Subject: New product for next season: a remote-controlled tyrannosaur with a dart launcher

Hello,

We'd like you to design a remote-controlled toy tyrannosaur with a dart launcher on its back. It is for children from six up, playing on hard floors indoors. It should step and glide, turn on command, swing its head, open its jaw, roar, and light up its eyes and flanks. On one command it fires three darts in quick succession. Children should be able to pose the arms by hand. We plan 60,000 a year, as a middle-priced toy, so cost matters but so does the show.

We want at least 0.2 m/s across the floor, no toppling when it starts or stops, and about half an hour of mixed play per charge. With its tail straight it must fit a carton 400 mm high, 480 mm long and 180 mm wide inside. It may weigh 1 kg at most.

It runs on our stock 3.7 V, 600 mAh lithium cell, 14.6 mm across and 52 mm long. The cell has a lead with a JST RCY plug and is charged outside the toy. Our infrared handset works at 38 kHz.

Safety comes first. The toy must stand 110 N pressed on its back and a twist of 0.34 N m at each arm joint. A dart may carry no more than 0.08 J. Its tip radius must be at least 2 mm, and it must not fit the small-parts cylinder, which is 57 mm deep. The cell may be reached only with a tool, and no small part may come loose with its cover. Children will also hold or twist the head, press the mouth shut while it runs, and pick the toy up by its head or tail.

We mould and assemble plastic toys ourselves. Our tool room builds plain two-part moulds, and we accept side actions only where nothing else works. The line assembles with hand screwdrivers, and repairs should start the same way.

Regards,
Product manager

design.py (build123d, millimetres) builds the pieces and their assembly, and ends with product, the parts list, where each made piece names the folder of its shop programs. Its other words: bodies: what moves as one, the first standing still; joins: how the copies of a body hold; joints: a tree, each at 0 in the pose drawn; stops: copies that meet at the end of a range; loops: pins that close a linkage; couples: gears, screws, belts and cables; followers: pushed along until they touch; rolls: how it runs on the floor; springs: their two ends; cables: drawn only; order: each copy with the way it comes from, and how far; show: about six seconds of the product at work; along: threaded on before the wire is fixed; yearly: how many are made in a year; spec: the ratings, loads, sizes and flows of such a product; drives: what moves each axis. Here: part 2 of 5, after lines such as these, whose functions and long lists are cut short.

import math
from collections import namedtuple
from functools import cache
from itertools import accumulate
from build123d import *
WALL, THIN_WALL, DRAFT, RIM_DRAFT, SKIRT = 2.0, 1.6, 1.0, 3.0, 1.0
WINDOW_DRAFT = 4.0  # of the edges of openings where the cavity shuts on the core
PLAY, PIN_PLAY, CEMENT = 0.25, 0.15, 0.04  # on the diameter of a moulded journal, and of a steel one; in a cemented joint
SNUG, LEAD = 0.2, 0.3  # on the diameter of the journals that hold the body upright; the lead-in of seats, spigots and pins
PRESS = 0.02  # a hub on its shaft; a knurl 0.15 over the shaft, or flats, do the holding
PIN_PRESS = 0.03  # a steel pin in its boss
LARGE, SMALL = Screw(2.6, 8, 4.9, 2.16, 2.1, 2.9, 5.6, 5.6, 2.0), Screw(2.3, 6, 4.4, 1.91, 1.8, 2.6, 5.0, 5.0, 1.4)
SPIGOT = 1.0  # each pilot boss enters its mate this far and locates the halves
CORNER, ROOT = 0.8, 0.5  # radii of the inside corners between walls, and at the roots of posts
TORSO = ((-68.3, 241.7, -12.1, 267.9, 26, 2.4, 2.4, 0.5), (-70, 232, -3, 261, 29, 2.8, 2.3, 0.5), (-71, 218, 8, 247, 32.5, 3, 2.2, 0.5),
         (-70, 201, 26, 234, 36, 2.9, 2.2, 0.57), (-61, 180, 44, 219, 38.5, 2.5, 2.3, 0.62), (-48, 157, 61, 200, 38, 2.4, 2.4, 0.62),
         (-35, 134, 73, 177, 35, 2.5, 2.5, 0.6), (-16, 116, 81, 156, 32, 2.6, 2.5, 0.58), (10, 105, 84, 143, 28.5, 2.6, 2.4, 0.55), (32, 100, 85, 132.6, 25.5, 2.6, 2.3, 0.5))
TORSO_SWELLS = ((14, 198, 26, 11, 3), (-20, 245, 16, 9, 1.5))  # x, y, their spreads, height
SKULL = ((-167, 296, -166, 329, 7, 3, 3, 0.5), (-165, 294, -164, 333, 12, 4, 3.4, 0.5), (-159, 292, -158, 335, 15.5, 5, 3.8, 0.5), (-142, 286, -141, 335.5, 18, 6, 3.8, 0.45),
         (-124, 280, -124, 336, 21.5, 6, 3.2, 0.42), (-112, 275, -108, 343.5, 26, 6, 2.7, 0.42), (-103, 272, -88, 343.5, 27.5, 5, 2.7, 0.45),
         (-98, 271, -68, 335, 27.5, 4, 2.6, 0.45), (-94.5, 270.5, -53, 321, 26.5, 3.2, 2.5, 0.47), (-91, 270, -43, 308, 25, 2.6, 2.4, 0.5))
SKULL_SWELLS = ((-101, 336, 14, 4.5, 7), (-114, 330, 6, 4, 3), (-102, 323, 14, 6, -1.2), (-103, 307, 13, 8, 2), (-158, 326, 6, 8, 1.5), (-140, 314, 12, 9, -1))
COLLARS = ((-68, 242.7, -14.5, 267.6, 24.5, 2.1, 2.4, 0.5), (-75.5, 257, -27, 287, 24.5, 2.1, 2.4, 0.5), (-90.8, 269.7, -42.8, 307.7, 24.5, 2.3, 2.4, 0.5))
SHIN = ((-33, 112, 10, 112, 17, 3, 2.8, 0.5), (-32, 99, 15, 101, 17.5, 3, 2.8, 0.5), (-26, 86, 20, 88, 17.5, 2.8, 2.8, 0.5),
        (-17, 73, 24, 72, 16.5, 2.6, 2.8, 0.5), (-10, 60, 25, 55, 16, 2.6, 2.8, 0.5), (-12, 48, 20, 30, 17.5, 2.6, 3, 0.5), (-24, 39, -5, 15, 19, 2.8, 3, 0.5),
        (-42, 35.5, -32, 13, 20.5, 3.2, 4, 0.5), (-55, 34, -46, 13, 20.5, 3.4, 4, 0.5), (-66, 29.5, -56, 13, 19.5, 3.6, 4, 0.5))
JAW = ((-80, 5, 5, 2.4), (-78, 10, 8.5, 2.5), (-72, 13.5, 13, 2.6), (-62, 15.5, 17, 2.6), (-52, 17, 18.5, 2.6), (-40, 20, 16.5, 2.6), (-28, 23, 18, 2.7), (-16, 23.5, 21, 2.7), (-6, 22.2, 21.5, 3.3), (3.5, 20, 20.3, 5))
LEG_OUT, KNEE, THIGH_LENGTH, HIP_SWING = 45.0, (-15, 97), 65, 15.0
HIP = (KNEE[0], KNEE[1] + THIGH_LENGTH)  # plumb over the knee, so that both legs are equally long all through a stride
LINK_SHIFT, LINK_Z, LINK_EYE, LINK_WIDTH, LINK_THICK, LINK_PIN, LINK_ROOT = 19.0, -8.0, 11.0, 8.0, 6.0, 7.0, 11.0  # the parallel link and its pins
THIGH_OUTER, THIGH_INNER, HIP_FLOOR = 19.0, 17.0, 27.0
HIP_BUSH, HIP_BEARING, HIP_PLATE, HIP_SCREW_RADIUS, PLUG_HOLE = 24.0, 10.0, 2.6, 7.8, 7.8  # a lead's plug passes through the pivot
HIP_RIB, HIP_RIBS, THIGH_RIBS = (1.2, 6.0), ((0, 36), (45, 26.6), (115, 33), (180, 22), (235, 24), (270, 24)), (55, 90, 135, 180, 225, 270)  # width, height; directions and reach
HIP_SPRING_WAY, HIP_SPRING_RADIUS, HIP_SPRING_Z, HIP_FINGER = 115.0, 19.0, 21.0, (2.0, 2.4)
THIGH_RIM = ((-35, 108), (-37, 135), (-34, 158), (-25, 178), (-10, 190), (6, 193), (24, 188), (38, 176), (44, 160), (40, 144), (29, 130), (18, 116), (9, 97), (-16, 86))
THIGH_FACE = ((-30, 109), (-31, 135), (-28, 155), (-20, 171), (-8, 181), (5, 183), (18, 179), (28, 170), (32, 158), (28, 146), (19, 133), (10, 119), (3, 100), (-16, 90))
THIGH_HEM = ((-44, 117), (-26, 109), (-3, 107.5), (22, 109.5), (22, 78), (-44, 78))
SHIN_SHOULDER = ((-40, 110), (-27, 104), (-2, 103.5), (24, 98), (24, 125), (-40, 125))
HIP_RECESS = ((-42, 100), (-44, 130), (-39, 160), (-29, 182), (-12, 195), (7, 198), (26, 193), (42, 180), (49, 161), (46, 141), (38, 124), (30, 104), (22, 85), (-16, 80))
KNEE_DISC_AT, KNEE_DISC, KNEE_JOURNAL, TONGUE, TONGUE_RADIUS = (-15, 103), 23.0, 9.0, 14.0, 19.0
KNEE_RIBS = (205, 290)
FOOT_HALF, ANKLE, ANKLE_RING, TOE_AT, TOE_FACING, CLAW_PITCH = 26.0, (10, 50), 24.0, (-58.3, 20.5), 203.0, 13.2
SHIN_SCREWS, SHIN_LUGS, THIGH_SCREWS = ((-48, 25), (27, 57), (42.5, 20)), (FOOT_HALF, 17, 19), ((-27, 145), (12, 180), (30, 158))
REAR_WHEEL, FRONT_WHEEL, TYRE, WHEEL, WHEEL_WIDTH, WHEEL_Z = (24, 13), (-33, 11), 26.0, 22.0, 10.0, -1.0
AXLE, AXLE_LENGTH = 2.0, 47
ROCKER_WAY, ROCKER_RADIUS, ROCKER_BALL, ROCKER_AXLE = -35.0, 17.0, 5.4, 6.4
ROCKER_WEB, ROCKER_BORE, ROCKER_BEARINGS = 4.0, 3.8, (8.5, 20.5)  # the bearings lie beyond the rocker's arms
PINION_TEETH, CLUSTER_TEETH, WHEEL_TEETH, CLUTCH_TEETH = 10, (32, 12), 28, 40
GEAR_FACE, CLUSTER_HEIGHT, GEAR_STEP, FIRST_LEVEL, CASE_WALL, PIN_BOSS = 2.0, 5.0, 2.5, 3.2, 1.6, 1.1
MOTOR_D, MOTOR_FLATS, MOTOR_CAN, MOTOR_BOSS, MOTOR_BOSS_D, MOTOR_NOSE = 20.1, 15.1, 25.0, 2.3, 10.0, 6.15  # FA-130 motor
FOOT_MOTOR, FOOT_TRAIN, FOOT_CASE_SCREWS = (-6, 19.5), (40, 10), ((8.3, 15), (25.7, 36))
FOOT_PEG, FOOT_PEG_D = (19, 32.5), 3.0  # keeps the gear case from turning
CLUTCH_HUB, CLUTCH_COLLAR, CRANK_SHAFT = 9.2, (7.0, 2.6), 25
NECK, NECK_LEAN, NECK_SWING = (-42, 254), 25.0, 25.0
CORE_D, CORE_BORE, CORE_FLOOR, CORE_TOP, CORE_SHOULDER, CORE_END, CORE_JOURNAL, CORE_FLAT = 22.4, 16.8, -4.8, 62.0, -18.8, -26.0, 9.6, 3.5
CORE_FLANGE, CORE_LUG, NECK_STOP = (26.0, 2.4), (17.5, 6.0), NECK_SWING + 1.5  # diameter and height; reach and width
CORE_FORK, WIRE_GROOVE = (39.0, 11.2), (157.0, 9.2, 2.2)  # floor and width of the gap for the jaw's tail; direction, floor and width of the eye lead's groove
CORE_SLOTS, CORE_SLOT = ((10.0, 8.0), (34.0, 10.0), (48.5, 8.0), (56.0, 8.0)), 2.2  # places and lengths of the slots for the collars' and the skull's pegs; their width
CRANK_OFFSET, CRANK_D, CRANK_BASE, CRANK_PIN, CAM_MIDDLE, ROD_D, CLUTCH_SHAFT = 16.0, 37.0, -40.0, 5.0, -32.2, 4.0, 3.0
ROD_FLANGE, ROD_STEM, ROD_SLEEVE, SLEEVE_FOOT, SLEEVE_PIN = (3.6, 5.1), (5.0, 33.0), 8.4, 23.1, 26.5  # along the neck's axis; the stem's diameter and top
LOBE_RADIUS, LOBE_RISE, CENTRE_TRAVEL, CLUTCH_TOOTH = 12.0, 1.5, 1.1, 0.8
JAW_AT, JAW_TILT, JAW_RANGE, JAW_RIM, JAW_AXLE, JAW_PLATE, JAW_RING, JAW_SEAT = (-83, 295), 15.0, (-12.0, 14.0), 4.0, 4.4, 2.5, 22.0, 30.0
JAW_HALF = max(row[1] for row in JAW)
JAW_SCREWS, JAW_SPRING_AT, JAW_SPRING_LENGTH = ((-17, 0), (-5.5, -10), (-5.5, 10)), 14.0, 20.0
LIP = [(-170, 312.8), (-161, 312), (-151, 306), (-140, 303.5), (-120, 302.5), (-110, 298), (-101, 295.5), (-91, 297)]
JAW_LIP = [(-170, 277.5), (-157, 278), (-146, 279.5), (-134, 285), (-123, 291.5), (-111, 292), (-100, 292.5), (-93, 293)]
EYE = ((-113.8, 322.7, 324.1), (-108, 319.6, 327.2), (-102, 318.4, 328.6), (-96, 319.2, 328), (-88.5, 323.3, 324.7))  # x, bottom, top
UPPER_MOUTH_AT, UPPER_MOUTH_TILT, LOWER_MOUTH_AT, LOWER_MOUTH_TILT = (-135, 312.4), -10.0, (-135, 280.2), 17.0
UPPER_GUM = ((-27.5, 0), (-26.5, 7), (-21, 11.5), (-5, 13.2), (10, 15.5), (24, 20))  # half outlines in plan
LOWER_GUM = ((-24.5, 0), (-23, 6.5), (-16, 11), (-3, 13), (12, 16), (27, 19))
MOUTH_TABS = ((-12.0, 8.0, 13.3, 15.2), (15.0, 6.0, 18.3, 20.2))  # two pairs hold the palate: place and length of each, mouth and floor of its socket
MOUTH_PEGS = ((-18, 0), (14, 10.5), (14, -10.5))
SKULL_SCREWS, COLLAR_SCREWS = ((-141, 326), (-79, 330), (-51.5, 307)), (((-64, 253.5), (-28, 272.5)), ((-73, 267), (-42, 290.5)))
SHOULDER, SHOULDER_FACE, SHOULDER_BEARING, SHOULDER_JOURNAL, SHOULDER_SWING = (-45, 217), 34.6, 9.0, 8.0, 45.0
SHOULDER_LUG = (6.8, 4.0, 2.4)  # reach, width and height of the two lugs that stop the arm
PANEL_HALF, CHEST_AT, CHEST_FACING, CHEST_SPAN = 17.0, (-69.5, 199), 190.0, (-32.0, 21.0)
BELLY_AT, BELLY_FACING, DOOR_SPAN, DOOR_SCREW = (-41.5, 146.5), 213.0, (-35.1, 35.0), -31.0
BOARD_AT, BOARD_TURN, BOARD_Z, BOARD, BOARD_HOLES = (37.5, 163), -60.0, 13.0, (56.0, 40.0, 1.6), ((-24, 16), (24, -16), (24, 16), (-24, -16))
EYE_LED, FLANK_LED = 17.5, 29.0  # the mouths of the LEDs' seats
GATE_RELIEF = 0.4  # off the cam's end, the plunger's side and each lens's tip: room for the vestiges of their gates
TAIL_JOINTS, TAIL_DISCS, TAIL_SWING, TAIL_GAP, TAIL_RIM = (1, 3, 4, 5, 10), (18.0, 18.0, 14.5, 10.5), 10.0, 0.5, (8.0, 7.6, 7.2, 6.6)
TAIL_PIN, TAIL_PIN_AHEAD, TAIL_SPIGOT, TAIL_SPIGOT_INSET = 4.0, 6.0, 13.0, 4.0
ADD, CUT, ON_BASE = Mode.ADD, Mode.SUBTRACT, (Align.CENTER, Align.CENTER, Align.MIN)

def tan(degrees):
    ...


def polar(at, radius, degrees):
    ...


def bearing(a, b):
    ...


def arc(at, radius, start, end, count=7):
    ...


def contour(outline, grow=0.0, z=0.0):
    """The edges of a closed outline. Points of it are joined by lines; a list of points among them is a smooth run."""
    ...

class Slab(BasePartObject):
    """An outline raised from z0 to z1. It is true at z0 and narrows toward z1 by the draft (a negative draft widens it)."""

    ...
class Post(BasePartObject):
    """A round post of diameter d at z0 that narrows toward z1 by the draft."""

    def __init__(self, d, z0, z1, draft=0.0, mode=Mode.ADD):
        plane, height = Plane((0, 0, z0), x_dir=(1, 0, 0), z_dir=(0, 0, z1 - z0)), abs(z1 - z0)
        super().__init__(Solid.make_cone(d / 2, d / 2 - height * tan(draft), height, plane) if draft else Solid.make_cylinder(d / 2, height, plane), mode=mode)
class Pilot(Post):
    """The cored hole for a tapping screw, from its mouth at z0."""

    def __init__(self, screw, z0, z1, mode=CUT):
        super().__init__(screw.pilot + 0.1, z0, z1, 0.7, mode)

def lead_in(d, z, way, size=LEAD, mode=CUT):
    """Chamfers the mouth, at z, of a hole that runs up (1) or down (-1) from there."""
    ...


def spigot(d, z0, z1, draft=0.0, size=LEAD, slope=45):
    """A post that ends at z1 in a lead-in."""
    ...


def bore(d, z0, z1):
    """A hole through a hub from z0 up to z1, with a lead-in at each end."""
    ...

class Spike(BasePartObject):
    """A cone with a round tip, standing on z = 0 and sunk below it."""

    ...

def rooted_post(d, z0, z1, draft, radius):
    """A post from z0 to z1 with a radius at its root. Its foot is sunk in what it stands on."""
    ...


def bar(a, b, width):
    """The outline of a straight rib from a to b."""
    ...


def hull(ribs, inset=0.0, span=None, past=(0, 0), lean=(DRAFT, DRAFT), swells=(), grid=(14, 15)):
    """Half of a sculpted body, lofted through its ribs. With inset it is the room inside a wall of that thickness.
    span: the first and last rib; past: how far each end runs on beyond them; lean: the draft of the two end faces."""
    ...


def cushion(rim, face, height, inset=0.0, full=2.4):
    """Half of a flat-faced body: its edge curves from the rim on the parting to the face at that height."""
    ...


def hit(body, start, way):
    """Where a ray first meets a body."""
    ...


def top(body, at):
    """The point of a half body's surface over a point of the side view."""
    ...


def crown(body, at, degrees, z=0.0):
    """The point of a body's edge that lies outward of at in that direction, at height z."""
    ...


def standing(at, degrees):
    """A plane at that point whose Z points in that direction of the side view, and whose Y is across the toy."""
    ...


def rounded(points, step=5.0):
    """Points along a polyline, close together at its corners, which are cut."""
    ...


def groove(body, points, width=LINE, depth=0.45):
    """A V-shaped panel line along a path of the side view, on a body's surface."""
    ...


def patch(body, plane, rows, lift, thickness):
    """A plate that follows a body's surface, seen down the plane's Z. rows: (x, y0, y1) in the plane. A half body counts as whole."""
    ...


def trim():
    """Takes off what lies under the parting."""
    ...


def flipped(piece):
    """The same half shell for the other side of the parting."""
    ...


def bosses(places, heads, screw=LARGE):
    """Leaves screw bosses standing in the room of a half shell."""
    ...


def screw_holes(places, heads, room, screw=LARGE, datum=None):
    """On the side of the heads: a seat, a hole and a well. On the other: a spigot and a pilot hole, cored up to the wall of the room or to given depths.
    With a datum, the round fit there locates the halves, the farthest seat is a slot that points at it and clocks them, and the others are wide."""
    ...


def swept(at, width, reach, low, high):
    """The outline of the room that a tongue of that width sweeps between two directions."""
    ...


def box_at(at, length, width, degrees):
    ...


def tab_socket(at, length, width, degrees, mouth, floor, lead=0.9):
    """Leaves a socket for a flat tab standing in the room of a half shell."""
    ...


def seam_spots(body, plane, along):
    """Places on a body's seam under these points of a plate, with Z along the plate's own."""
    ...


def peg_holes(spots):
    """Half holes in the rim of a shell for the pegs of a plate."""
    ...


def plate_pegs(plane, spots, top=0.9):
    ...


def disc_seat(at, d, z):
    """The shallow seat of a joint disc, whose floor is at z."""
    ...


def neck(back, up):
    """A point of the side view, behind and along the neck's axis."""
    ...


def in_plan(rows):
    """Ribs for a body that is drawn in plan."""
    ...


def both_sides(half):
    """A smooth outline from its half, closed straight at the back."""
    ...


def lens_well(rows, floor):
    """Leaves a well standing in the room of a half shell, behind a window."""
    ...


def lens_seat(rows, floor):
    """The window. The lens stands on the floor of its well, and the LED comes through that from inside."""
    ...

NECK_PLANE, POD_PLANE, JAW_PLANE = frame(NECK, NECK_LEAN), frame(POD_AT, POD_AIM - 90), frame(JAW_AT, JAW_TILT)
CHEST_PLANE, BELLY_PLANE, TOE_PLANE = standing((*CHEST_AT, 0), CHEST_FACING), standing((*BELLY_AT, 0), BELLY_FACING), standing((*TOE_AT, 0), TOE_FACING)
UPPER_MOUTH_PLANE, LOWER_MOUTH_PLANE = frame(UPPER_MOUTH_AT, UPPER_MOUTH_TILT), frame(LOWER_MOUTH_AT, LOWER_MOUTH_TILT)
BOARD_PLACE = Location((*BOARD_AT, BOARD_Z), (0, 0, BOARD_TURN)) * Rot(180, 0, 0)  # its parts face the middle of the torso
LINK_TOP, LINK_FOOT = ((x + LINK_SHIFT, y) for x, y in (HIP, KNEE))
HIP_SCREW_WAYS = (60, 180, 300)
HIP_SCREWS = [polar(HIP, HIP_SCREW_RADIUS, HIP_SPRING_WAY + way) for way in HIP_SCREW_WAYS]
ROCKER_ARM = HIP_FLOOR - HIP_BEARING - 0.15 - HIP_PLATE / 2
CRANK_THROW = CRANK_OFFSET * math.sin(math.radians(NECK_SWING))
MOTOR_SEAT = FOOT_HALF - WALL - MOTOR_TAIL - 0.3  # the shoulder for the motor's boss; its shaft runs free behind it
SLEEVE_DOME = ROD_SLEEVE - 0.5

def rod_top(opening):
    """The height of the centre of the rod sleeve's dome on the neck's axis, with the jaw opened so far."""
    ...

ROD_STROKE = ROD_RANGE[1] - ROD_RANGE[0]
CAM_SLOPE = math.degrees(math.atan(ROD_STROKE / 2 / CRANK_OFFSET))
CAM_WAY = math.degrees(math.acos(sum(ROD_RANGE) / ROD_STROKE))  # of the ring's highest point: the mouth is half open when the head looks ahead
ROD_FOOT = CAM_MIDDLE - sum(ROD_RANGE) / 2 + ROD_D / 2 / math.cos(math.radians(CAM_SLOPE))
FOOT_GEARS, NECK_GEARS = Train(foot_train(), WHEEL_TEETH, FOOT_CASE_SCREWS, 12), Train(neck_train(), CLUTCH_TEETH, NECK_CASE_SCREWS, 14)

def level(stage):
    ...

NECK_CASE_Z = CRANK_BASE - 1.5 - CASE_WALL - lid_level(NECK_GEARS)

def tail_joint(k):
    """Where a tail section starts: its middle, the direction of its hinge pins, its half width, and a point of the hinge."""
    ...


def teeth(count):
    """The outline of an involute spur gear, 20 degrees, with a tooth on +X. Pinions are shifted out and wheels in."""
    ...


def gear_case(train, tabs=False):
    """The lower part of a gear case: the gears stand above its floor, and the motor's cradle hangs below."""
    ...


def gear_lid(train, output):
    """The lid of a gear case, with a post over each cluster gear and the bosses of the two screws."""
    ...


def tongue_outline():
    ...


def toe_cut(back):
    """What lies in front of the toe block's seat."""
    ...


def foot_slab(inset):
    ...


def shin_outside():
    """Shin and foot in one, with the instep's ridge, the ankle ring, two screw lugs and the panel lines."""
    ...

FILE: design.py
@cache
def shin_room():
    """The room inside either half, with the seats of the drive and the knee's bearing left standing."""
    roof = FOOT_HALF - WALL
    with BuildPart() as room:
        add(hull(SHIN, WALL, grid=(22, 15)))
        Slab(SHIN_SHOULDER, -3, 30, -DRAFT, WALL, mode=CUT)
        Slab(((-36, 102.6), (-24, 100), (-24, 110), (-36, 110)), -3, 30, -DRAFT, mode=CUT)
        with Locations(KNEE_DISC_AT):
            Post(KNEE_DISC + 3.4 + 2 * WALL, TONGUE - WALL, 30, -DRAFT, mode=CUT)
        Slab(tongue_outline(), -2, TONGUE - WALL, DRAFT, -THIN_WALL)
        Slab(((-36, 105), (-15, 100), (8, 106), (8, 122), (-36, 122)), -2, TONGUE - WALL, WINDOW_DRAFT, 0.7)  # open to the thigh
        add(foot_slab(WALL))
        with Locations(ANKLE):
            Post(ANKLE_RING - 3.4, -2, roof - 0.3, DRAFT)
        Slab(toe_cut(WALL), -3, 30, -DRAFT, mode=CUT)
        with BuildPart(mode=CUT):
            for at, d, mouth, floor in ((FOOT_MOTOR, MOTOR_BOSS_D + 0.1, roof - 3.6, MOTOR_SEAT), (FOOT_PEG, FOOT_PEG_D + 0.05, roof - 2.8, roof),
                                        *((at, AXLE + PIN_PLAY, roof - depth, AXLE_LENGTH / 2 + 0.15) for at, depth in ((REAR_WHEEL, 3.6), (FRONT_WHEEL, 8)))):
                with Locations(at):  # seats of the gear case and bearings of the axles
                    Post(max(d + 2.6, 6.4 * (at == REAR_WHEEL)), mouth, roof + 1, -DRAFT)
                    Post(d, mouth - 1, floor, mode=CUT)
                    lead_in(d, mouth, 1)
            with Locations(FOOT_MOTOR):
                Post(MOTOR_BOSS_D - 2, MOTOR_SEAT - 1, roof - 0.05, mode=CUT)
        with BuildPart(mode=CUT):  # the knee's bearing and the ribs that carry it
            add(rooted_post(KNEE_JOURNAL + 3.3, TONGUE - WALL, TONGUE - WALL - 3.4, 0.7, CORNER).moved(Pos(KNEE)))
            for way in KNEE_RIBS:
                Slab(bar(polar(KNEE, KNEE_JOURNAL / 2, way), polar(KNEE, 22, way), HIP_RIB[0]), TONGUE - WALL - 3, 30, -0.6)
    return room.part


@cache
def shin_blank():
    """Either half with its openings, before it is hollowed."""
    roof = FOOT_HALF - WALL
    with BuildPart() as shin:
        add(shin_outside())
        trim()
        with BuildPart(mode=CUT):
            for at, length, z in ((FRONT_WHEEL, WHEEL + 2, 7), (REAR_WHEEL, TYRE + 2, 7), (REAR_WHEEL, 21, roof - 3.7)):  # the wheels and the gear case pass through the sole
                Slab(box_at((at[0], 9), length, 9, 0), z, -2, -WINDOW_DRAFT)
            Slab(box_at(TOE_AT, 8, 8.1, TOE_FACING), 1.25, -2, 0)
            with Locations(FRONT_WHEEL):
                Post(AXLE + 0.6, roof - 5, -2, -0.7)  # clears the knurls
                Post(AXLE + PIN_PLAY, 0, AXLE_LENGTH / 2 + 0.15)
            with Locations(KNEE):
                Post(KNEE_JOURNAL + SNUG, 5, 20)
                lead_in(KNEE_JOURNAL + SNUG, TONGUE, -1, mode=ADD)
    return shin.part


@cache
def shin_half(inner):
    link_face = LINK_THICK / 2 - LINK_Z
    with BuildPart() as room:
        add(shin_room())
        bosses(SHIN_SCREWS, inner)
        with Locations(LINK_FOOT):  # the link's pin stands on the outer half and ends in a socket of the inner one
            Post(LINK_PIN + 2.6, link_face + 0.2 if inner else -2, 30, -0.7, mode=CUT)
    with BuildPart() as shin:
        add(shin_blank())
        add(room.part, mode=CUT)
        if inner:  # the link rises through the shin's shoulder
            Slab(swept(LINK_FOOT, LINK_WIDTH + 0.8, 14, 90 - HIP_SWING, 90 + HIP_SWING), link_face + 0.15, -2, -WINDOW_DRAFT, mode=CUT)
        with Locations(LINK_FOOT):
            if inner:
                Post(LINK_PIN, link_face, link_face + 2.6, mode=CUT)
                lead_in(LINK_PIN, link_face + 0.2, 1)
            else:
                Post(LINK_PIN + 2.5, 0.5, LINK_THICK - link_face + 0.2, 0.7)
                spigot(LINK_PIN + 0.06, LINK_THICK - link_face + 0.2, -link_face - 2.4, 0.6, 0.5)
                Post(LINK_PIN - 3, -link_face - 3, TONGUE - 1.5, 0.6, mode=CUT)
        screw_holes(SHIN_SCREWS, inner, [height - WALL for height in SHIN_LUGS], datum=LINK_FOOT)
    return shin.part


def make_left_shin_outer():
    return shin_half(False)


def make_left_shin_inner():
    return flipped(shin_half(True))


def make_right_shin_outer():
    return flipped(shin_half(False))


def make_right_shin_inner():
    return shin_half(True)


@cache
def thigh_half(inner):
    height = THIGH_INNER if inner else THIGH_OUTER
    body, cheek = cushion(THIGH_RIM, THIGH_FACE, height, WALL), height + 1.2
    with BuildPart() as room:
        add(body)
        bosses(THIGH_SCREWS, inner)
        if inner:
            with BuildPart(mode=CUT):  # the hip's bosses, a ring of ribs round them and the guides of the link
                with Locations(HIP):
                    Post(2 * HIP_SCREW_RADIUS + HIP_RIB[0], height - WALL - HIP_RIB[1], height, -0.6)
                    Post(2 * HIP_SCREW_RADIUS - HIP_RIB[0], height - WALL - HIP_RIB[1] - 0.1, height + 1, 0.6, mode=CUT)
                with Locations(*HIP_SCREWS):
                    Post(LARGE.boss - 0.4, height - WALL - HIP_RIB[1] - 0.5, height, -DRAFT)
                for way in THIGH_RIBS:
                    Slab(bar(polar(HIP, HIP_SCREW_RADIUS + 0.3, way), polar(HIP, 42, way), HIP_RIB[0]), height - WALL - HIP_RIB[1] + 0.3, height, -0.6)
                for side in (-LINK_WIDTH / 2 - 1.8, LINK_WIDTH / 2 + 1.1):
                    Slab(box_at((LINK_TOP[0] + side, LINK_TOP[1] - 19), HIP_RIB[0], 7, 0), -LINK_Z - LINK_THICK / 2, height, -0.6)
    with BuildPart() as thigh:
        add(cushion(THIGH_RIM, THIGH_FACE, height))
        if inner:
            add(groove(thigh.part, rounded([(-26.5, 136), (-21, 124.5), (-15, 120.5), (-5, 124), (10, 134)])), mode=CUT)
            with Locations(HIP):
                Post(HIP_BUSH + 1, height - 3.4, height, 8)
        add(room.part, mode=CUT)
        Slab(THIGH_HEM, -3, 30, -DRAFT, mode=CUT)
        if not inner:
            for y in (172, 162):  # vents
                Slab([[(-10, y - 1), (-8, y + 2), (3, y + 3.4), (14, y + 1.6), (22, y - 3), (21.4, y - 5), (13, y - 1.4), (3, y + 0.4), (-6, y - 0.6)]], height - 0.7, height + 0.3, -8, mode=CUT)
            add(groove(thigh.part, rounded([(-17, 118), (-16, 132), (-11, 141), (0, 145.5), (20, 148), (27, 151.5), (29, 158)])), mode=CUT)
        with Locations(KNEE_DISC_AT):
            if not inner:
                Post(KNEE_DISC + 2.8, height - 0.8, 30, mode=CUT)
            for end in (TONGUE + 0.2, cheek):
                Post(KNEE_DISC, height - WALL, end, DRAFT)
            Post(KNEE_DISC - 6, cheek - 0.5, cheek + 0.9, 35)
            Post(KNEE_DISC - 4, TONGUE - 1, cheek - WALL, DRAFT, mode=CUT)
        Slab(box_at(polar(KNEE_DISC_AT, 1.5 * inner, 65), 10, 1.2, -25), cheek + 0.4, cheek + 2, -10, mode=CUT)
        with Locations(KNEE):
            Post(KNEE_JOURNAL - 2 * (TONGUE + 1) * tan(0.7), -2, cheek - 1, -0.7)
        trim()
        screw_holes((*THIGH_SCREWS, KNEE), inner, body, datum=KNEE)
        if inner:
            reach, way = math.dist(HIP, LINK_TOP), bearing(HIP, LINK_TOP)
            with BuildSketch(Plane.XY.offset(height - 4)):  # the link's pin runs in this slot, whose ends stop the hip
                SlotArc(Edge.make_three_point_arc(*arc(HIP, reach, way - HIP_SWING, way + HIP_SWING, 3)), LINK_ROOT + 0.1)
            extrude(amount=6, mode=CUT)
            with Locations(*HIP_SCREWS):
                spigot(LARGE.boss - 0.8, height - 0.5, height + SPIGOT)
                Pilot(LARGE, height + SPIGOT + 0.1, height - 7)
            with Locations(HIP):
                Post(PLUG_HOLE, height - 4, height + 1, mode=CUT)
    return thigh.part


def make_left_thigh_outer():
    return thigh_half(False)


def make_left_thigh_inner():
    return flipped(thigh_half(True))


def make_right_thigh_outer():
    return flipped(thigh_half(False))


def make_right_thigh_inner():
    return thigh_half(True)


def make_parallel_link():
    """An H-section between two eyes."""
    with BuildPart() as link:
        for way in (1, -1):
            Slab(box_at((0, 0), THIGH_LENGTH - LINK_PIN, LINK_WIDTH, 0), 0, way * LINK_THICK / 2, 0.7)
            with GridLocations(THIGH_LENGTH, 1, 2, 1):
                Post(LINK_EYE, 0, way * LINK_THICK / 2, 0.7)
        for way in (1, -1):
            Slab(box_at((0, 0), THIGH_LENGTH - LINK_EYE - 1, LINK_WIDTH - 2 * WALL, 0), way * WALL / 2, way * LINK_THICK, -0.7, mode=CUT)
            with GridLocations(THIGH_LENGTH, 1, 2, 1):
                Post(LINK_PIN + SNUG, 0, way * LINK_THICK, -0.7, mode=CUT)
                lead_in(LINK_PIN + SNUG, way * LINK_THICK / 2, -way, 0.5)
    return link.part


HIP_FLANGE = LEG_OUT - THIGH_INNER - HIP_FLOOR + HIP_BEARING + 0.15


def make_hip_connector():
    """A hollow pivot, screwed to the thigh from inside the torso. Two fingers take the hip spring between them, and the slot in an arm takes the rocker's ball: one arm serves the left hip, the other the right."""
    arms = [Rot(Z=way * (HIP_SPRING_WAY - ROCKER_WAY)) for way in (1, -1)]
    with BuildPart() as pivot:
        spigot(HIP_BUSH, HIP_FLANGE, 0, 0.7, 0.5)
        with BuildSketch(Plane.XY.offset(HIP_FLANGE)):
            Circle(HIP_BUSH / 2 + 2.5)
            with Locations(*(arm * Pos(ROCKER_RADIUS / 2, 0) for arm in arms)):
                SlotCenterToCenter(ROCKER_RADIUS + 1, ROCKER_BALL + 5)
            with Locations((HIP_SPRING_RADIUS / 2 + 1, 0)):
                RectangleRounded(HIP_SPRING_RADIUS + 2, HIP_SPRING.fitted + 2 * HIP_FINGER[1] + 1, 0.6)
            with Locations(*(arm * Pos(ROCKER_RADIUS + 0.2, 0) for arm in arms)):
                SlotCenterToCenter(2, ROCKER_BALL + SNUG, mode=CUT)
        extrude(amount=HIP_PLATE)
        with BuildSketch(Plane.XY.offset(HIP_FLANGE + HIP_PLATE - 0.5)):  # lead-in for the ball
            with Locations(*(arm * Pos(ROCKER_RADIUS + 0.2, 0) for arm in arms)):
                SlotCenterToCenter(2, ROCKER_BALL + SNUG - 0.2)
        extrude(amount=0.6, taper=-50, mode=CUT)
        for way in (1, -1):
            Slab(box_at((HIP_SPRING_RADIUS, way * (HIP_SPRING.fitted + HIP_FINGER[1]) / 2), *HIP_FINGER, 0), HIP_FLANGE, LEG_OUT - THIGH_INNER - HIP_FLOOR + WALL + 0.4, 0.6)
        Post(HIP_BUSH - 3.4, SPIGOT + LARGE.floor, HIP_FLANGE + 4, -0.7, mode=CUT)
        Post(PLUG_HOLE, -1, 4, mode=CUT)
        with Locations(*(polar((0, 0), HIP_SCREW_RADIUS, way) for way in HIP_SCREW_WAYS)):
            seat = LARGE.boss - 0.8 + PLAY  # acetal shrinks more than the thigh, so the three spigots have play
            Post(seat, -1, SPIGOT, mode=CUT)
            lead_in(seat, 0, 1)
            Post(LARGE.clear, 0, 4, mode=CUT)
    return pivot.part


@cache
def rocker_blank():
    with BuildPart() as rocker:
        with Locations(Plane.YZ):
            Post(ROCKER_AXLE, 0, ROCKER_BEARINGS[1] + 2.5)
            Post(ROCKER_AXLE + 2, ROCKER_BEARINGS[0] + 1.15, ROCKER_BEARINGS[0] + 2.6)
            Post(ROCKER_AXLE + 2, ROCKER_BEARINGS[1] - 2.6, ROCKER_BEARINGS[1] - 1.15)
            Post(ROCKER_AXLE + 2, -3, 3)
        for way in (1, -1):
            for y, depth in ((2, ROCKER_AXLE + 0.8), (ROCKER_ARM, ROCKER_WEB + 0.2)):
                with BuildSketch(Plane.XZ.offset(way * y)):
                    Ellipse(ROCKER_WEB / 2, depth / 2)
            loft()
        with GridLocations(1, 2 * ROCKER_ARM, 1, 2):
            Sphere(ROCKER_BALL / 2, rotation=(90, 0, 0))
    return rocker.part


def rocker_bore():
    """A slide of the mould forms it."""
    with BuildPart() as bore:
        with Locations(Plane.YZ):
            Post(ROCKER_BORE, -18, ROCKER_BEARINGS[1] + 3, 0.6)
    return bore.part


def make_hip_rocker():
    """Its hollow axle lies along X. It sends one leg back as the other goes forward, and so carries the body's weight."""
    with BuildPart() as rocker:
        add(rocker_blank())
        add(rocker_bore(), mode=CUT)
    return rocker.part


@cache
def claw(length, inset):
    """A hooked claw on the toe block: Z runs forward and down, X down the block. Sections: (part of its length, top, bottom, half width)."""
    sections = [(0, -8.6, 10.4, 6.0), (0.35, -7.4, 10.2, 5.8), (0.62, -4.6, 10, 5.3), (0.82, -0.4, 9.8, 4.5), (0.94, 4, 9.6, 3.2), (1, 7.2, 9.3, 1.6)]
    if inset:
        sections = [(-0.15, -6.8, 8.6, 4.2), (0.3, -5.6, 8.3, 3.9), (0.55, -3.2, 8.1, 3.5), (0.76, 1.4, 7.8, 2.5)]
    squarish = [tuple(math.copysign(abs(v) ** 0.7, v) for v in polar((0, 0), 1, 15 + 30 * k)) for k in range(12)]
    return Solid.make_loft([Wire(contour([[((high + low) / 2 + u * (low - high) / 2, v * half) for u, v in squarish]], z=length * part + 1)) for part, high, low, half in sections])


def make_toe_block():
    claws, tab = ((-CLAW_PITCH, 14.5), (0, 18), (CLAW_PITCH, 14.5)), box_at((0, 0), 8, 2.4, 0)
    with BuildPart() as room:
        for y, length in claws:
            with Locations((0, y)):
                add(claw(length, WALL))
        Slab(tab, -WALL, 18, -0.7, mode=CUT)
    with BuildPart() as toes:
        with BuildSketch():
            with Locations((1, 0)):
                RectangleRounded(20.6, 3 * CLAW_PITCH + 0.4, 5)
        extrude(amount=THIN_WALL)
        for y, length in claws:
            with Locations((0, y)):
                add(claw(length, 0))
        add(room.part, mode=CUT)
        Slab(tab, -WALL, 0.5, 0, -0.1)  # locates it in the foot's seam
    return toes.part

# ---------------------------------------------------------------- head and neck

def skull_skin(inset=0.0):
    return hull(SKULL, inset, past=(-4 * bool(inset), bool(inset)), swells=SKULL_SWELLS, grid=(30, 29))


def core_d(height):
    """The neck core narrows upward by its draft."""
    return CORE_D - 2 * (height - CORE_FLOOR) * tan(0.7)


def core_peg(slot, reach):
    """Leaves a web standing in a half shell: it rests on the neck core, and its peg enters the core's slot down to reach."""
    height, length = CORE_SLOTS[slot]
    with BuildPart() as web:
        Slab(box_at(neck(0, height), length - 0.5, CORE_SLOT - 0.4, NECK_LEAN), reach, 45, -0.7)
        Slab(box_at(neck(0, height), length + 5, CORE_SLOT + 1, NECK_LEAN), core_d(height - 2) / 2 + 0.05, 45, -0.7)
    add(web.part, mode=CUT)


JAW_SPRING_SEAT = JAW_PLANE.from_local_coords((JAW_SPRING_AT, 0, JAW_PLATE / 2 + JAW_SPRING_LENGTH))


@cache
def skull_outside():
    skin = skull_skin()
    with BuildPart() as skull:
        add(skin)
        add([groove(skin, rounded(line)) for line in (
            [(-150, 309), (-154, 317), (-147, 327.5), (-122, 326)], [(-112, 317.5), (-118.5, 323), (-108, 331), (-97, 332.5), (-84, 326.5), (-88, 317)],
            [(-120, 329), (-110, 338), (-97, 339), (-86, 334)], [(-135, 313), (-133, 316), (-131.5, 319.5)], [(-131, 312), (-129, 315), (-127.5, 318.5)],
            [(-159.5, 323), (-156, 323), (-154, 328), (-155.5, 331), (-158.5, 331), (-160.5, 325.5)], [(-78, 326), (-72, 319), (-69, 305), (-65, 296)],
            [(-109.5, 316.2), (-104, 315), (-91, 315.2)])], mode=CUT)
        with BuildPart():  # horns along the seam
            for x, d, height in ((-102, 12, 6), (-113, 7.5, 4.5), (-122, 5.6, 4), (-128, 5.4, 3.8), (-134, 5.4, 3.8), (-140, 5.2, 3.6), (-146, 5, 3.2), (-152, 4.4, 2.4)):
                with Locations(Plane(crown(skin, (x, 330), 90), x_dir=(0, 0, -1), z_dir=(0, 1, 0))):
                    Spike(d, height, d / 4, 1.2 if x < -115 else 2.2)
        Slab([LIP, (-80, 291), (-73, 278), (-73, 260), (-170, 260)], -2, 32, -DRAFT, mode=CUT)
        with Locations(JAW_AT):
            Post(JAW_RING, JAW_HALF - 1, JAW_SEAT - 1, DRAFT)
            Post(JAW_RING - 1, JAW_SEAT - 1.5, JAW_SEAT + 0.4, 40)
    return skull.part


@cache
def skull_room():
    with BuildPart() as room:
        add(skull_skin(WALL))
        for slot in (2, 3):
            core_peg(slot, CORE_FORK[1] / 2 + 1.4)
        low, high = CORE_SLOTS[2][0], CORE_SLOTS[3][0]  # a rib makes the two webs one beam
        Slab(bar(neck(0, low), neck(0, high), THIN_WALL), core_d(low - 2) / 2 + 0.3, 45, -0.7, mode=CUT)
        lens_well(EYE, EYE_LED)
        for x, length, mouth, floor in MOUTH_TABS:
            tab_socket(polar(polar(UPPER_MOUTH_AT, x, UPPER_MOUTH_TILT), -WALL / 2, UPPER_MOUTH_TILT + 90), length, WALL, UPPER_MOUTH_TILT, mouth, floor, 0.4)
        Slab(box_at(polar(tuple(JAW_SPRING_SEAT)[:2], 0.4, JAW_TILT - 90), 9.4, 3.4, JAW_TILT), -2, 45, -0.7, mode=CUT)
    return room.part


@cache
def skull_blank():
    """Either half with its seats, before it is hollowed."""
    with BuildPart() as skull:
        add(skull_outside())
        lens_seat(EYE, EYE_LED)
        disc_seat(JAW_AT, 14.5, JAW_SEAT)
        with Locations(standing(JAW_SPRING_SEAT, JAW_TILT - 90)):
            Post(JAW_SPRING.outer + 0.3, 0, 3, mode=CUT)
        peg_holes(seam_spots(skull_skin(), CREST_PLANE, CREST_PEGS))
        trim()
    return skull.part


@cache
def skull_half(heads):
    with BuildPart() as room:
        add(skull_room())
        bosses(SKULL_SCREWS, heads)
    with BuildPart() as skull:
        add(skull_blank())
        add(room.part, mode=CUT)
        with Locations(JAW_AT):
            Post(JAW_RING - 4, 20, JAW_SEAT - WALL, DRAFT, mode=CUT)
            Post(JAW_AXLE + 3.4, JAW_HALF, JAW_SEAT - 1, -DRAFT)
            Post(JAW_AXLE + PLAY, 20, JAW_SEAT - WALL, mode=CUT)
            lead_in(JAW_AXLE + PLAY, JAW_HALF, 1, 0.5)
        screw_holes(SKULL_SCREWS, heads, skull_skin(WALL), datum=SKULL_SCREWS[2])
    return skull.part


def make_skull_left():
    return skull_half(False)


def make_skull_right():
    return flipped(skull_half(True))


def plate_on(body, plane, rows):
    """An armour plate in the plane's own coordinates, cemented on the body. rows: (x, half width)."""
    return patch(body, plane, [(x, -half, half) for x, half in rows], CEMENT * 1.5, 1.4).moved(plane.location.inverse())


def spiked_plate(body, plane, rows, spikes, pegs):
    """A plate with spikes, the large ones hollow. spikes: (point under it, direction, diameter, height)."""
    with BuildPart() as plate:
        add(plate_on(body, plane, rows))
        for at, way, d, height in spikes:
            with Locations(plane.location.inverse() * standing(crown(body, at, way), way).location * Pos(Z=0.6)):
                Spike(d - 0.6, height - 0.6, d / 7, 0)
                if d > 8:
                    Spike(d - 5.4, height - 3.6, 0.7, 2, mode=CUT)
        plate_pegs(plane, seam_spots(body, plane, pegs))
    return plate.part


CREST_PLANE, WITHERS_PLANE, SPINE_PLANE = standing((-68, 335, 0), 58), standing((5, 251, 0), 42), standing((72, 180, 0), 26)
NECK_PLATE_PLANES = standing((-21, 278, 0), 33), standing((-35.5, 298.5, 0), 38)
CREST_PEGS, NECK_PLATE_PEGS, WITHERS_PEGS, SPINE_PEGS, COVER_PEGS = (-22, -2), ((-3.6, 6.4), (-4.4, 5)), (-6.4, 8), (-17, 12), (-16, 12)  # along each plate


def make_crest():
    return spiked_plate(skull_skin(), CREST_PLANE, ((-31, 6), (-26, 16), (-17, 19.5), (-6, 18), (8, 12.5), (20, 8), (28.5, 5.5)),
                        (((-89, 338), 78, 11, 7.5), ((-77, 335), 64, 11, 7.5), ((-62, 323), 44, 12, 11)), CREST_PEGS)


def make_lower_neck_plate():
    return spiked_plate(collar_skin(), NECK_PLATE_PLANES[0], ((-7.8, 3.4), (-3, 8.5), (3, 9.5), (8.5, 8)), (((-26, 277), 30, 9, 7), ((-22.6, 272), 30, 4, 3.6)), NECK_PLATE_PEGS[0])


def make_upper_neck_plate():
    return spiked_plate(collar_skin(), NECK_PLATE_PLANES[1], ((-9.4, 3.4), (-4, 8.5), (2, 9.5), (6.8, 8)), (((-40, 296), 32, 9, 7), ((-36.4, 291), 32, 4, 3.6)), NECK_PLATE_PEGS[1])

def lens(body, rows, socket_z):
    """A window that follows the shell, with a socket for an LED on its back."""
    with BuildPart() as window:
        add(patch(body, Plane.XY, [(rows[0][0] + 0.05, *rows[0][1:]), *rows[1:-1], (rows[-1][0] - 0.05, *rows[-1][1:])], -1.9, 1.7))
        Slab(box_at(rows[0][:2], 2 * GATE_RELIEF, 20, 0), 0, 45, 0, mode=CUT)
        with Locations(lens_middle(rows)):
            Post(5.6, socket_z, top(body, lens_middle(rows)).Z - 1, -DRAFT)
            Post(3 + CEMENT, socket_z - 1, socket_z + 4.6, mode=CUT)
    return window.part


def lens_middle(rows):
    return rows[2][0], (rows[2][1] + rows[2][2]) / 2


@cache
def make_left_eye():
    with BuildPart() as eye:
        add(lens(skull_skin(), EYE, EYE_LED))
        add([groove(skull_skin(), arc((EYE[2][0] - way * 1.5, 323.5), 5.5, 90 - way * 135, 90 - way * 45, 5), 1.0, 0.6) for way in (1, -1)], mode=CUT)
    return eye.part


def make_right_eye():
    return flipped(make_left_eye())


def gum_line(half, inset, count, end):
    """Evenly spaced points round a mouth insert, that far inside its edge."""
    edge = Edge.make_spline([Vector(p) for p in both_sides(half)[0]])
    places = [end + (1 - 2 * end) * k / (count - 1) for k in range(count)]
    return [edge @ t + (edge % t).cross(Vector(0, 0, 1)) * inset for t in places]


def tooth(d, height, tip, root):
    """A tooth on its root, which stands in the gum."""
    with BuildPart() as part:
        Post(root[0], -root[1], 0, DRAFT)
        Spike(d, height, tip, 0)
    return part.part


def make_upper_mouth():
    """The palate, with the gums, the teeth and the back of the throat hanging from it."""
    with BuildPart() as mouth:
        Slab(both_sides(UPPER_GUM), 0, -9, 2)
        inside = [(x + 2.8 * (x < -10), max(y - 2.8, 0)) for x, y in UPPER_GUM[:-1]] + [(UPPER_GUM[-1][0] - 2, UPPER_GUM[-1][1] - 3.6)]
        Slab(both_sides(inside), -WALL, -11, -2, mode=CUT)
        for x, length, _, floor in MOUTH_TABS:
            Slab(box_at((x, 0), length, 2 * (floor - 0.1), 0), 0, -WALL, 0)
        add([tooth(4, 6.2 - max(p.X + 18, 0) / 8, 0.8, (4.3, 7)).moved(Plane((p.X, p.Y, -8.6), z_dir=(0, 0, -1))) for p in gum_line(UPPER_GUM, 2.5, 19, 0.1)])
    return mouth.part


def make_lower_mouth():
    """The floor of the mouth, with the tongue and the lower teeth."""
    with BuildPart() as mouth:
        Slab(both_sides(LOWER_GUM), 0, 4.6, 2)
        inside = [(x + 2.8 * (x < -10), max(y - 2.8, 0)) for x, y in LOWER_GUM[:-1]] + [(LOWER_GUM[-1][0] + 4, LOWER_GUM[-1][1] - 2)]
        Slab(both_sides(inside), WALL, 6, -2, mode=CUT)
        tongue = both_sides(((-15, 0), (-13.5, 3.4), (-8, 5.4), (5, 7), (22, 8)))
        Slab(tongue, 1, 4.6, 25)
        Slab(tongue, -0.5, 2.8, 25, -1.1, mode=CUT)
        add([tooth(4.6, 7.5 - max(p.X + 19, 0) / 6.4, 1.0, (4.8, 3)).moved(Pos(p.X, p.Y, 4.2)) for p in gum_line(LOWER_GUM, 2.7, 14, 0.12)])
        with Locations(*MOUTH_PEGS):
            Post(2.6, 0.5, -3, DRAFT)
    return mouth.part


def make_lower_jaw():
    """Drawn about its pivot: X runs back, Z up."""
    bowl = Plane((0, 0, JAW_RIM), x_dir=(1, 0, 0), z_dir=(0, 0, -1)).location
    side_view, mouth = JAW_PLANE.location.inverse(), JAW_PLANE.location.inverse() * LOWER_MOUTH_PLANE.location
    pegs = [(mouth * Pos(*at)).position for at in MOUTH_PEGS]
    with BuildPart() as room:
        add(hull(in_plan(JAW), WALL, past=(-4, 1), grid=(18, 15)).moved(bowl))
        with Locations(*JAW_SCREWS):
            Post(LARGE.boss, -JAW_PLATE / 2, -30, -DRAFT, mode=CUT)
        for at in JAW_SCREWS[1:]:  # ribs tie the three bosses together
            Slab(bar(JAW_SCREWS[0], at, 1.2), -JAW_PLATE / 2 - 3, -30, -0.6, mode=CUT)
        with Locations(*((p.X, p.Y) for p in pegs)):
            Post(5.4, 5, -30, -DRAFT, mode=CUT)
    with BuildPart() as jaw:
        add(hull(in_plan(JAW), grid=(18, 15)).moved(bowl))
        add(room.part, mode=CUT)
        with Locations(side_view):
            Slab([JAW_LIP, (-86, 289), (-70, 289), (-70, 310), (-170, 310)], -30, 30, 0, mode=CUT)
        with Locations(*JAW_SCREWS[1:]):  # the rear bosses stand above the rim, up to the connector
            Post(LARGE.boss, -JAW_PLATE / 2, -8, -DRAFT)
        with Locations(mouth):
            Slab(both_sides(LOWER_GUM), 0, 15, -6, 0.15, mode=CUT)
        with Locations(*JAW_SCREWS):
            Pilot(LARGE, -1, -14)
        with Locations(*pegs):
            Post(3.1, 1, -4, DRAFT, mode=CUT)
    return jaw.part


def make_jaw_connector():
    """The jaw's axle, with a tail that lies on the push rod's sleeve and carries the spring."""
    with BuildPart() as lever:
        Cylinder(JAW_AXLE / 2, 2 * (JAW_SEAT - WALL - 0.2), rotation=(90, 0, 0))
        with BuildSketch(Plane.XY.offset(-JAW_PLATE / 2)):
            Polygon((-21, -8), (-3, -19), (3, -19), (8, -5), (24, -4), (24, 4), (8, 5), (3, 19), (-3, 19), (-21, 8), align=None)
            fillet(vertices(), 2)
            with Locations(*JAW_SCREWS):
                Circle(LARGE.clear / 2, mode=CUT)
        extrude(amount=JAW_PLATE)
        with Locations((JAW_SPRING_AT, 0)):
            Post(4.2, 0, JAW_PLATE / 2 + 2.5, 5)
    return lever.part


def collar_skin(inset=0.0, span=None, past=(0, 0)):
    return hull(COLLARS, inset, span, past, grid=(9, 15))


def bands(rib, low, high):
    """The sunken band of a collar beside one of its ribs, in two parts with a pointed tab between them."""
    a, b = rib[:2], rib[2:4]
    length, way = math.dist(a, b), bearing(a, b)
    at = lambda along, up: polar(polar(a, along, way), up, way + 90)
    return ([at(-12, low), at(0.52 * length + high - low, low), at(0.52 * length, high), at(-12, high)],
            [at(0.76 * length - high + low, low), at(length + 9, low), at(length + 9, high), at(0.76 * length, high)])


@cache
def collar_blank(upper):
    """Either half with its bands, before it is hollowed."""
    span = (upper, upper + 1)
    with BuildPart() as sunk:
        for outline in (*bands(COLLARS[upper], -1, 3.6), *(bands(COLLARS[2], -3.2, 1) if upper else ())):
            Slab(outline, -3, 30, -DRAFT)
        add(collar_skin(1.0, span, (3, 3)), mode=CUT)
    with BuildPart() as collar:
        add(collar_skin(0, span))
        add(sunk.part, mode=CUT)
        if upper:  # room for the open jaw
            throat, way = COLLARS[2][:2], bearing(COLLARS[2][:2], COLLARS[2][2:4])
            Slab(box_at(polar(throat, 0.2, way + 90), 40, 6, way + 11), -2, 30, -DRAFT, mode=CUT)
            with Locations(NECK_PLANE):  # its pegs also guide the push rod's sleeve
                Post(ROD_SLEEVE + 0.1, CORE_SLOTS[1][0] - 3, CORE_SLOTS[1][0] + 3, mode=CUT)
        peg_holes(seam_spots(collar_skin(), NECK_PLATE_PLANES[upper], NECK_PLATE_PEGS[upper]))
        trim()
    return collar.part


@cache
def collar_half(upper, heads):
    body, screws = collar_skin(2.4, (upper, upper + 1), (1, 1)), COLLAR_SCREWS[upper]
    with BuildPart() as room:
        add(body)
        bosses(screws, heads, SMALL)
        core_peg(upper, 1.2 if upper else CORE_D / 2 - 2.5)
    with BuildPart() as collar:
        add(collar_blank(upper))
        add(room.part, mode=CUT)
        screw_holes(screws, heads, body, SMALL)
    return collar.part


def make_lower_collar_left():
    return collar_half(0, False)


def make_lower_collar_right():
    return flipped(collar_half(0, True))


def make_upper_collar_left():
    return collar_half(1, False)


def make_upper_collar_right():
    return flipped(collar_half(1, True))


def core_slots(way):
    """The slots on one side of the neck core, which a slide of the mould forms."""
    with BuildPart() as slots:
        for z, length in CORE_SLOTS:
            with Locations(Plane((0, way * 6.4, z), x_dir=(1, 0, 0), z_dir=(0, way, 0))):
                Slab(box_at((0, 0), length - 0.1, CORE_SLOT - 0.1, 0), 0, 25, -DRAFT)
    return slots.part


@cache
def neck_core_tube():
    """Its flange lies under the torso's deck and keeps the head on; the lugs on it stop the head when a hand turns it. The skull is pegged into its two cheeks."""
    way, floor, width = WIRE_GROOVE
    with BuildPart() as core:
        with BuildSketch(Plane.XY.offset(CORE_FLOOR)):
            Circle(CORE_FLANGE[0] / 2)
            Rectangle(2 * CORE_LUG[0], CORE_LUG[1])
        extrude(amount=CORE_FLANGE[1])
        Post(CORE_D, CORE_FLOOR, CORE_TOP, 0.7)
        Post(CORE_JOURNAL + 2, CORE_FLOOR, CORE_SHOULDER, 0.7)
        spigot(CORE_JOURNAL, CORE_SHOULDER, CORE_END, 0.7)
        with GridLocations(2 * CORE_FLAT + 4, 1, 2, 1):
            Slab(box_at((0, 0), 4, 12, 0), CORE_SHOULDER - 2.4, CORE_END - 1, -0.7, mode=CUT)
        Post(CORE_BORE, CORE_FLOOR + 3.4, CORE_TOP + 1, -0.7, mode=CUT)
        Post(ROD_D + PLAY, CORE_END - 1, 0, -0.7, mode=CUT)
        lead_in(ROD_D + PLAY + 0.6, CORE_FLOOR + 3.4, -1, 0.5)
        Slab(bar(polar((0, 0), floor - 1.6, way), polar((0, 0), floor + 0.4, way), width + 2.8), CORE_FLOOR + 2, CORE_FORK[0] - 0.3, 0.5)
        Slab(bar(polar((0, 0), floor + 0.4, way), polar((0, 0), CORE_FLANGE[0], way), width - 0.4), CORE_FLOOR - 0.1, CORE_FORK[0] + 1, -0.5, mode=CUT)  # the eye lead is laid in from outside
        Slab(box_at((0, 0), CORE_D + 2, CORE_FORK[1], 0), CORE_FORK[0], CORE_TOP + 1, -0.7, mode=CUT)
    return core.part


def make_neck_core():
    with BuildPart() as core:
        add(neck_core_tube())
        add([core_slots(1), core_slots(-1)], mode=CUT)
    return core.part


def make_neck_lever():
    """It sits on the flats of the neck core, between two ribs of the torso. The crank pin runs in its slot."""
    height = CORE_SHOULDER - CORE_END - 2.4
    with BuildPart() as lever:
        with BuildSketch():
            with Locations(((CRANK_OFFSET + CRANK_THROW) / 2, 0)):
                SlotCenterToCenter(CRANK_OFFSET + CRANK_THROW, CRANK_PIN + 8.6)
        extrude(amount=2.5)
        Post(CORE_JOURNAL + 4.6, 0, height, DRAFT)
        with BuildSketch():
            with Locations((CRANK_OFFSET, 0)):
                SlotCenterToCenter(2 * CRANK_THROW + 0.4, CRANK_PIN + PLAY)
        extrude(amount=height, taper=-0.7, mode=CUT)
        with BuildPart(mode=CUT):
            Post(CORE_JOURNAL - PRESS, height + 2.4, -1, 0.7)
            with GridLocations(2 * CORE_FLAT + 4, 1, 2, 1):
                Slab(box_at((0, 0), 4, 12, 0), height, -2, -0.7, mode=CUT)
    return lever.part


def clutch_teeth(z, grow=0.0):
    """Six face teeth with flanks of 30 degrees, whose feet stand at z."""
    with BuildPart() as ring:
        for way in range(0, 360, 60):
            with BuildSketch(Plane((*polar((0, 0), 2.3 - grow, way), z), x_dir=(*polar((0, 0), 1, way + 90), 0), z_dir=(*polar((0, 0), 1, way), 0))):
                Polygon((-0.95, -0.2), (0.95, -0.2), (0.37, CLUTCH_TOOTH + grow), (-0.37, CLUTCH_TOOTH + grow), align=None)
            extrude(amount=2 + 2 * grow)
    return ring.part


def make_neck_crank():
    """A disc with the pin that swings the head, a slanted ring that lifts the push rod, and a lobe for the centre switch."""
    lever = CORE_END - CRANK_BASE
    with BuildPart() as crank:
        Post(2 * CRANK_OFFSET + 3.8, 1, 16, DRAFT)
        split(bisect_by=Plane((0, 0, CAM_MIDDLE - CRANK_BASE), z_dir=(*polar((0, 0), -tan(CAM_SLOPE), CAM_WAY), 1)), keep=Keep.BOTTOM)
        Post(2 * CRANK_OFFSET - 3.2, WALL, 17, -DRAFT, mode=CUT)
        with BuildSketch():
            Circle(CRANK_D / 2)
            with Locations((LOBE_RADIUS - LOBE_RISE - CRANK_D / 2, 0)):
                Circle(LOBE_RADIUS)
        extrude(amount=WALL)
        Post(6.6, 1, 7, DRAFT)
        with Locations((CRANK_THROW, 0)):
            Post(CRANK_PIN + 3, 1, lever - CLUTCH_TOOTH - 0.5, DRAFT)  # the crank rises by a tooth's height when the clutch slips
            spigot(CRANK_PIN + 0.05, lever - CLUTCH_TOOTH - 0.5, lever + 2.8, 0.7)
            Post(3.4, -1, lever - 4, DRAFT, mode=CUT)
        bore(CLUTCH_SHAFT - PRESS, 0, 7)
        add(clutch_teeth(0, 0.05), mode=CUT)
    return crank.part


CLUTCH_LEVEL = level(len(NECK_GEARS.shafts) - 2)


def make_clutch_gear():
    """Loose on the crank's shaft. A spring presses its face teeth into the crank, and they slip when the head is forced."""
    hub = CRANK_BASE - NECK_CASE_Z - CLUTCH_LEVEL
    with BuildPart() as gear:
        extrude(teeth(CLUTCH_TEETH), GEAR_FACE + 0.5)
        Post(CLUTCH_HUB, 1, hub, 0.7)
        add(clutch_teeth(hub))
        Post(CLUTCH_SHAFT + 0.2, -1, hub + 2, mode=CUT)
        lead_in(CLUTCH_SHAFT + 0.2, 0, 1)
    return gear.part


def make_clutch_collar():
    with BuildPart() as collar:
        Post(CLUTCH_COLLAR[0], 0, CLUTCH_COLLAR[1])
        bore(CLUTCH_SHAFT - PRESS, 0, CLUTCH_COLLAR[1])
    return collar.part


def make_neck_gear_case():
    with BuildPart() as case:
        add(gear_case(NECK_GEARS, tabs=True))
    return case.part


def make_neck_gear_lid():
    with BuildPart() as lid:
        add(gear_lid(NECK_GEARS, CLUTCH_HUB + PLAY))
    return lid.part


def make_push_rod():
    """It lies along X. Its foot rides on the crank's ring, its flange carries the rod spring, and the sleeve's pin runs in the slot of its stem."""
    r, (stem, end), (under, over) = ROD_D / 2, ROD_STEM, ROD_FLANGE
    with BuildPart() as rod:
        with BuildSketch():
            with BuildLine():
                Polyline((ROD_FOOT, r), (under - 0.1, r), (under, ROD_SLEEVE / 2 - 0.5), (over, ROD_SLEEVE / 2 - 0.5), (over, stem / 2), (end - 0.5, stem / 2), (end, stem / 2 - 0.5), (end, 0), (ROD_FOOT - r, 0))
                RadiusArc((ROD_FOOT - r, 0), (ROD_FOOT, r), r)
            make_face()
        revolve(axis=Axis.X)
        with BuildSketch():
            with Locations((SLEEVE_PIN - (ROD_STROKE + 0.5) / 2 - 0.1, 0)):
                SlotCenterToCenter(ROD_STROKE + 0.5, AXLE + 0.2)
        extrude(amount=stem, both=True, taper=-DRAFT, mode=CUT)
    return rod.part


@cache
def sleeve_blank():
    r, top_z = SLEEVE_DOME / 2, rod_top(0)
    with BuildPart() as sleeve:
        with BuildSketch(Plane.XZ):
            with BuildLine():
                Polyline((0, top_z + r), (0, top_z + r - WALL), (ROD_STEM[0] / 2, top_z - 0.5), (ROD_STEM[0] / 2 + 0.2, SLEEVE_FOOT + LEAD), (ROD_STEM[0] / 2 + 0.2 + LEAD, SLEEVE_FOOT), (ROD_SLEEVE / 2, SLEEVE_FOOT), (r, top_z))
                RadiusArc((0, top_z + r), (r, top_z), r)
            make_face()
        revolve(axis=Axis.Z)
    return sleeve.part


def sleeve_hole():
    """For the cross pin. A slide of the mould forms it."""
    with BuildPart() as hole:
        with Locations(Plane((0, 0, SLEEVE_PIN), x_dir=(1, 0, 0), z_dir=(0, 1, 0))):
            Post(AXLE - PIN_PRESS, -ROD_SLEEVE / 2 - 0.3, 20)
    return hole.part


def make_rod_sleeve():
    """Its dome lifts the jaw's tail. When a hand presses the open mouth shut, it sinks on the rod against the rod spring."""
    with BuildPart() as sleeve:
        add(sleeve_blank())
        add(sleeve_hole(), mode=CUT)
    return sleeve.part


# ---------------------------------------------------------------- torso

def torso_skin(inset=0.0):
    """Its deck under the neck is closed; its rump is open for the tail."""
    return hull(TORSO, inset, past=(-max(inset, 0), 1 + max(inset, 0)), swells=TORSO_SWELLS, grid=(20, 21))


def tail_notch(k):
    """Room for the disc of the next section as it sways."""
    middle, up, half, _ = tail_joint(k)
    slide = (half + 1) * tan(TAIL_SWING)
    with Locations(polar(middle, slide / 2, up + 90)):
        Post(TAIL_DISCS[k] + 3.6 + slide, half - 9, 40, -DRAFT, mode=CUT)


def on_hinge(k, body, way):
    """Where the hinge line of a tail joint meets a body's edge, above or below."""
    return hit(body, (*polar(tail_joint(k)[3], 60, way), 0), (*polar((0, 0), -1, way), 0))


def tail_bearings(k, body):
    """Leaves two ribs standing in a room, with half bearings for the upright pins of the next tail section."""
    for way in (tail_joint(k)[1], tail_joint(k)[1] + 180):
        root = on_hinge(k, tail_spigot(k), way)
        depth = (on_hinge(k, body, way) - root).length
        Slab(box_at(polar(tuple(root), 4.9, way), 8, TAIL_PIN + 2.1, way), -2, 30, -0.7, mode=CUT)
        with Locations(standing(root, way).location * Rot(Z=-90)):
            Post(TAIL_PIN + PLAY, 0, depth + 0.1)


def panel_notch():
    """The opening for the chest plate and the belly door."""
    chest, door = (lambda x, z, plane=plane: tuple(plane.from_local_coords((x, 0, z)))[:2] for plane in (CHEST_PLANE, BELLY_PLANE))
    return [chest(CHEST_SPAN[0] - CEMENT, 12), chest(CHEST_SPAN[0] - CEMENT, -14), chest(8, -14), door(-20, -15), door(DOOR_SPAN[1] + 0.2, -19), door(DOOR_SPAN[1] + 0.2, 10), chest(30, 14)]


def board_holes():
    return [tuple((BOARD_PLACE * Pos(x, y)).position)[:2] for x, y in BOARD_HOLES]


@cache
def torso_outside():
    skin = torso_skin()
    with BuildPart() as recess:
        Slab([list(HIP_RECESS)], HIP_FLOOR, 46, -6)
        fillet(recess.faces().sort_by(Axis.Z)[0].edges().sort_by(SortBy.LENGTH)[-1], CORNER)
    with BuildPart() as torso:
        add(skin)
        add([groove(skin, rounded(line)) for line in (
            [(-62, 234), (-50, 236), (-14, 251), (-11, 255)], [(-16, 246), (-19, 236), (-17, 227)], [(-57, 225), (-52, 233), (-34, 238), (-25, 229)],
            [(-55, 197), (-46, 202), (-38, 200), (-33, 189), (-35, 182)], [(-12, 207), (-8, 202.5), (-5, 200.5)], [(-50, 183), (-45, 178), (-43, 168)],
            [(0, 226), (18, 221), (34, 209), (41, 198)], [(-27, 222.5), (-22, 224), (-14, 223.4), (-5.5, 217.6), (-3.8, 210), (-9, 208.2)], [(-64.5, 229), (-61, 223), (-60.5, 211)])], mode=CUT)
        add(recess.part, mode=CUT)
        with Locations(HIP):
            Post(HIP_BUSH + 3.6, HIP_FLOOR - 0.5, LEG_OUT - THIGH_INNER - 0.15, DRAFT)
        with Locations(LINK_TOP):  # pin of the parallel link and stop of the hip
            Post(LINK_ROOT + 0.05, HIP_FLOOR - 0.5, LEG_OUT + LINK_Z - LINK_THICK / 2 - 0.2, 0.7)
            spigot(LINK_PIN + 0.08, LEG_OUT + LINK_Z - LINK_THICK / 2 - 0.7, LEG_OUT + LINK_Z + 8, 0.6, 4, 28)  # its point finds the link's eye
        with Locations(SHOULDER):
            Post(22, 24, SHOULDER_FACE, 8)
        for way in (0, 180):
            Slab(swept(SHOULDER, SHOULDER_LUG[1], SHOULDER_LUG[0] + 0.3, way - SHOULDER_SWING, way + SHOULDER_SWING), SHOULDER_FACE - SHOULDER_LUG[2] - 0.25, SHOULDER_FACE + 1, 0, mode=CUT)
    return torso.part
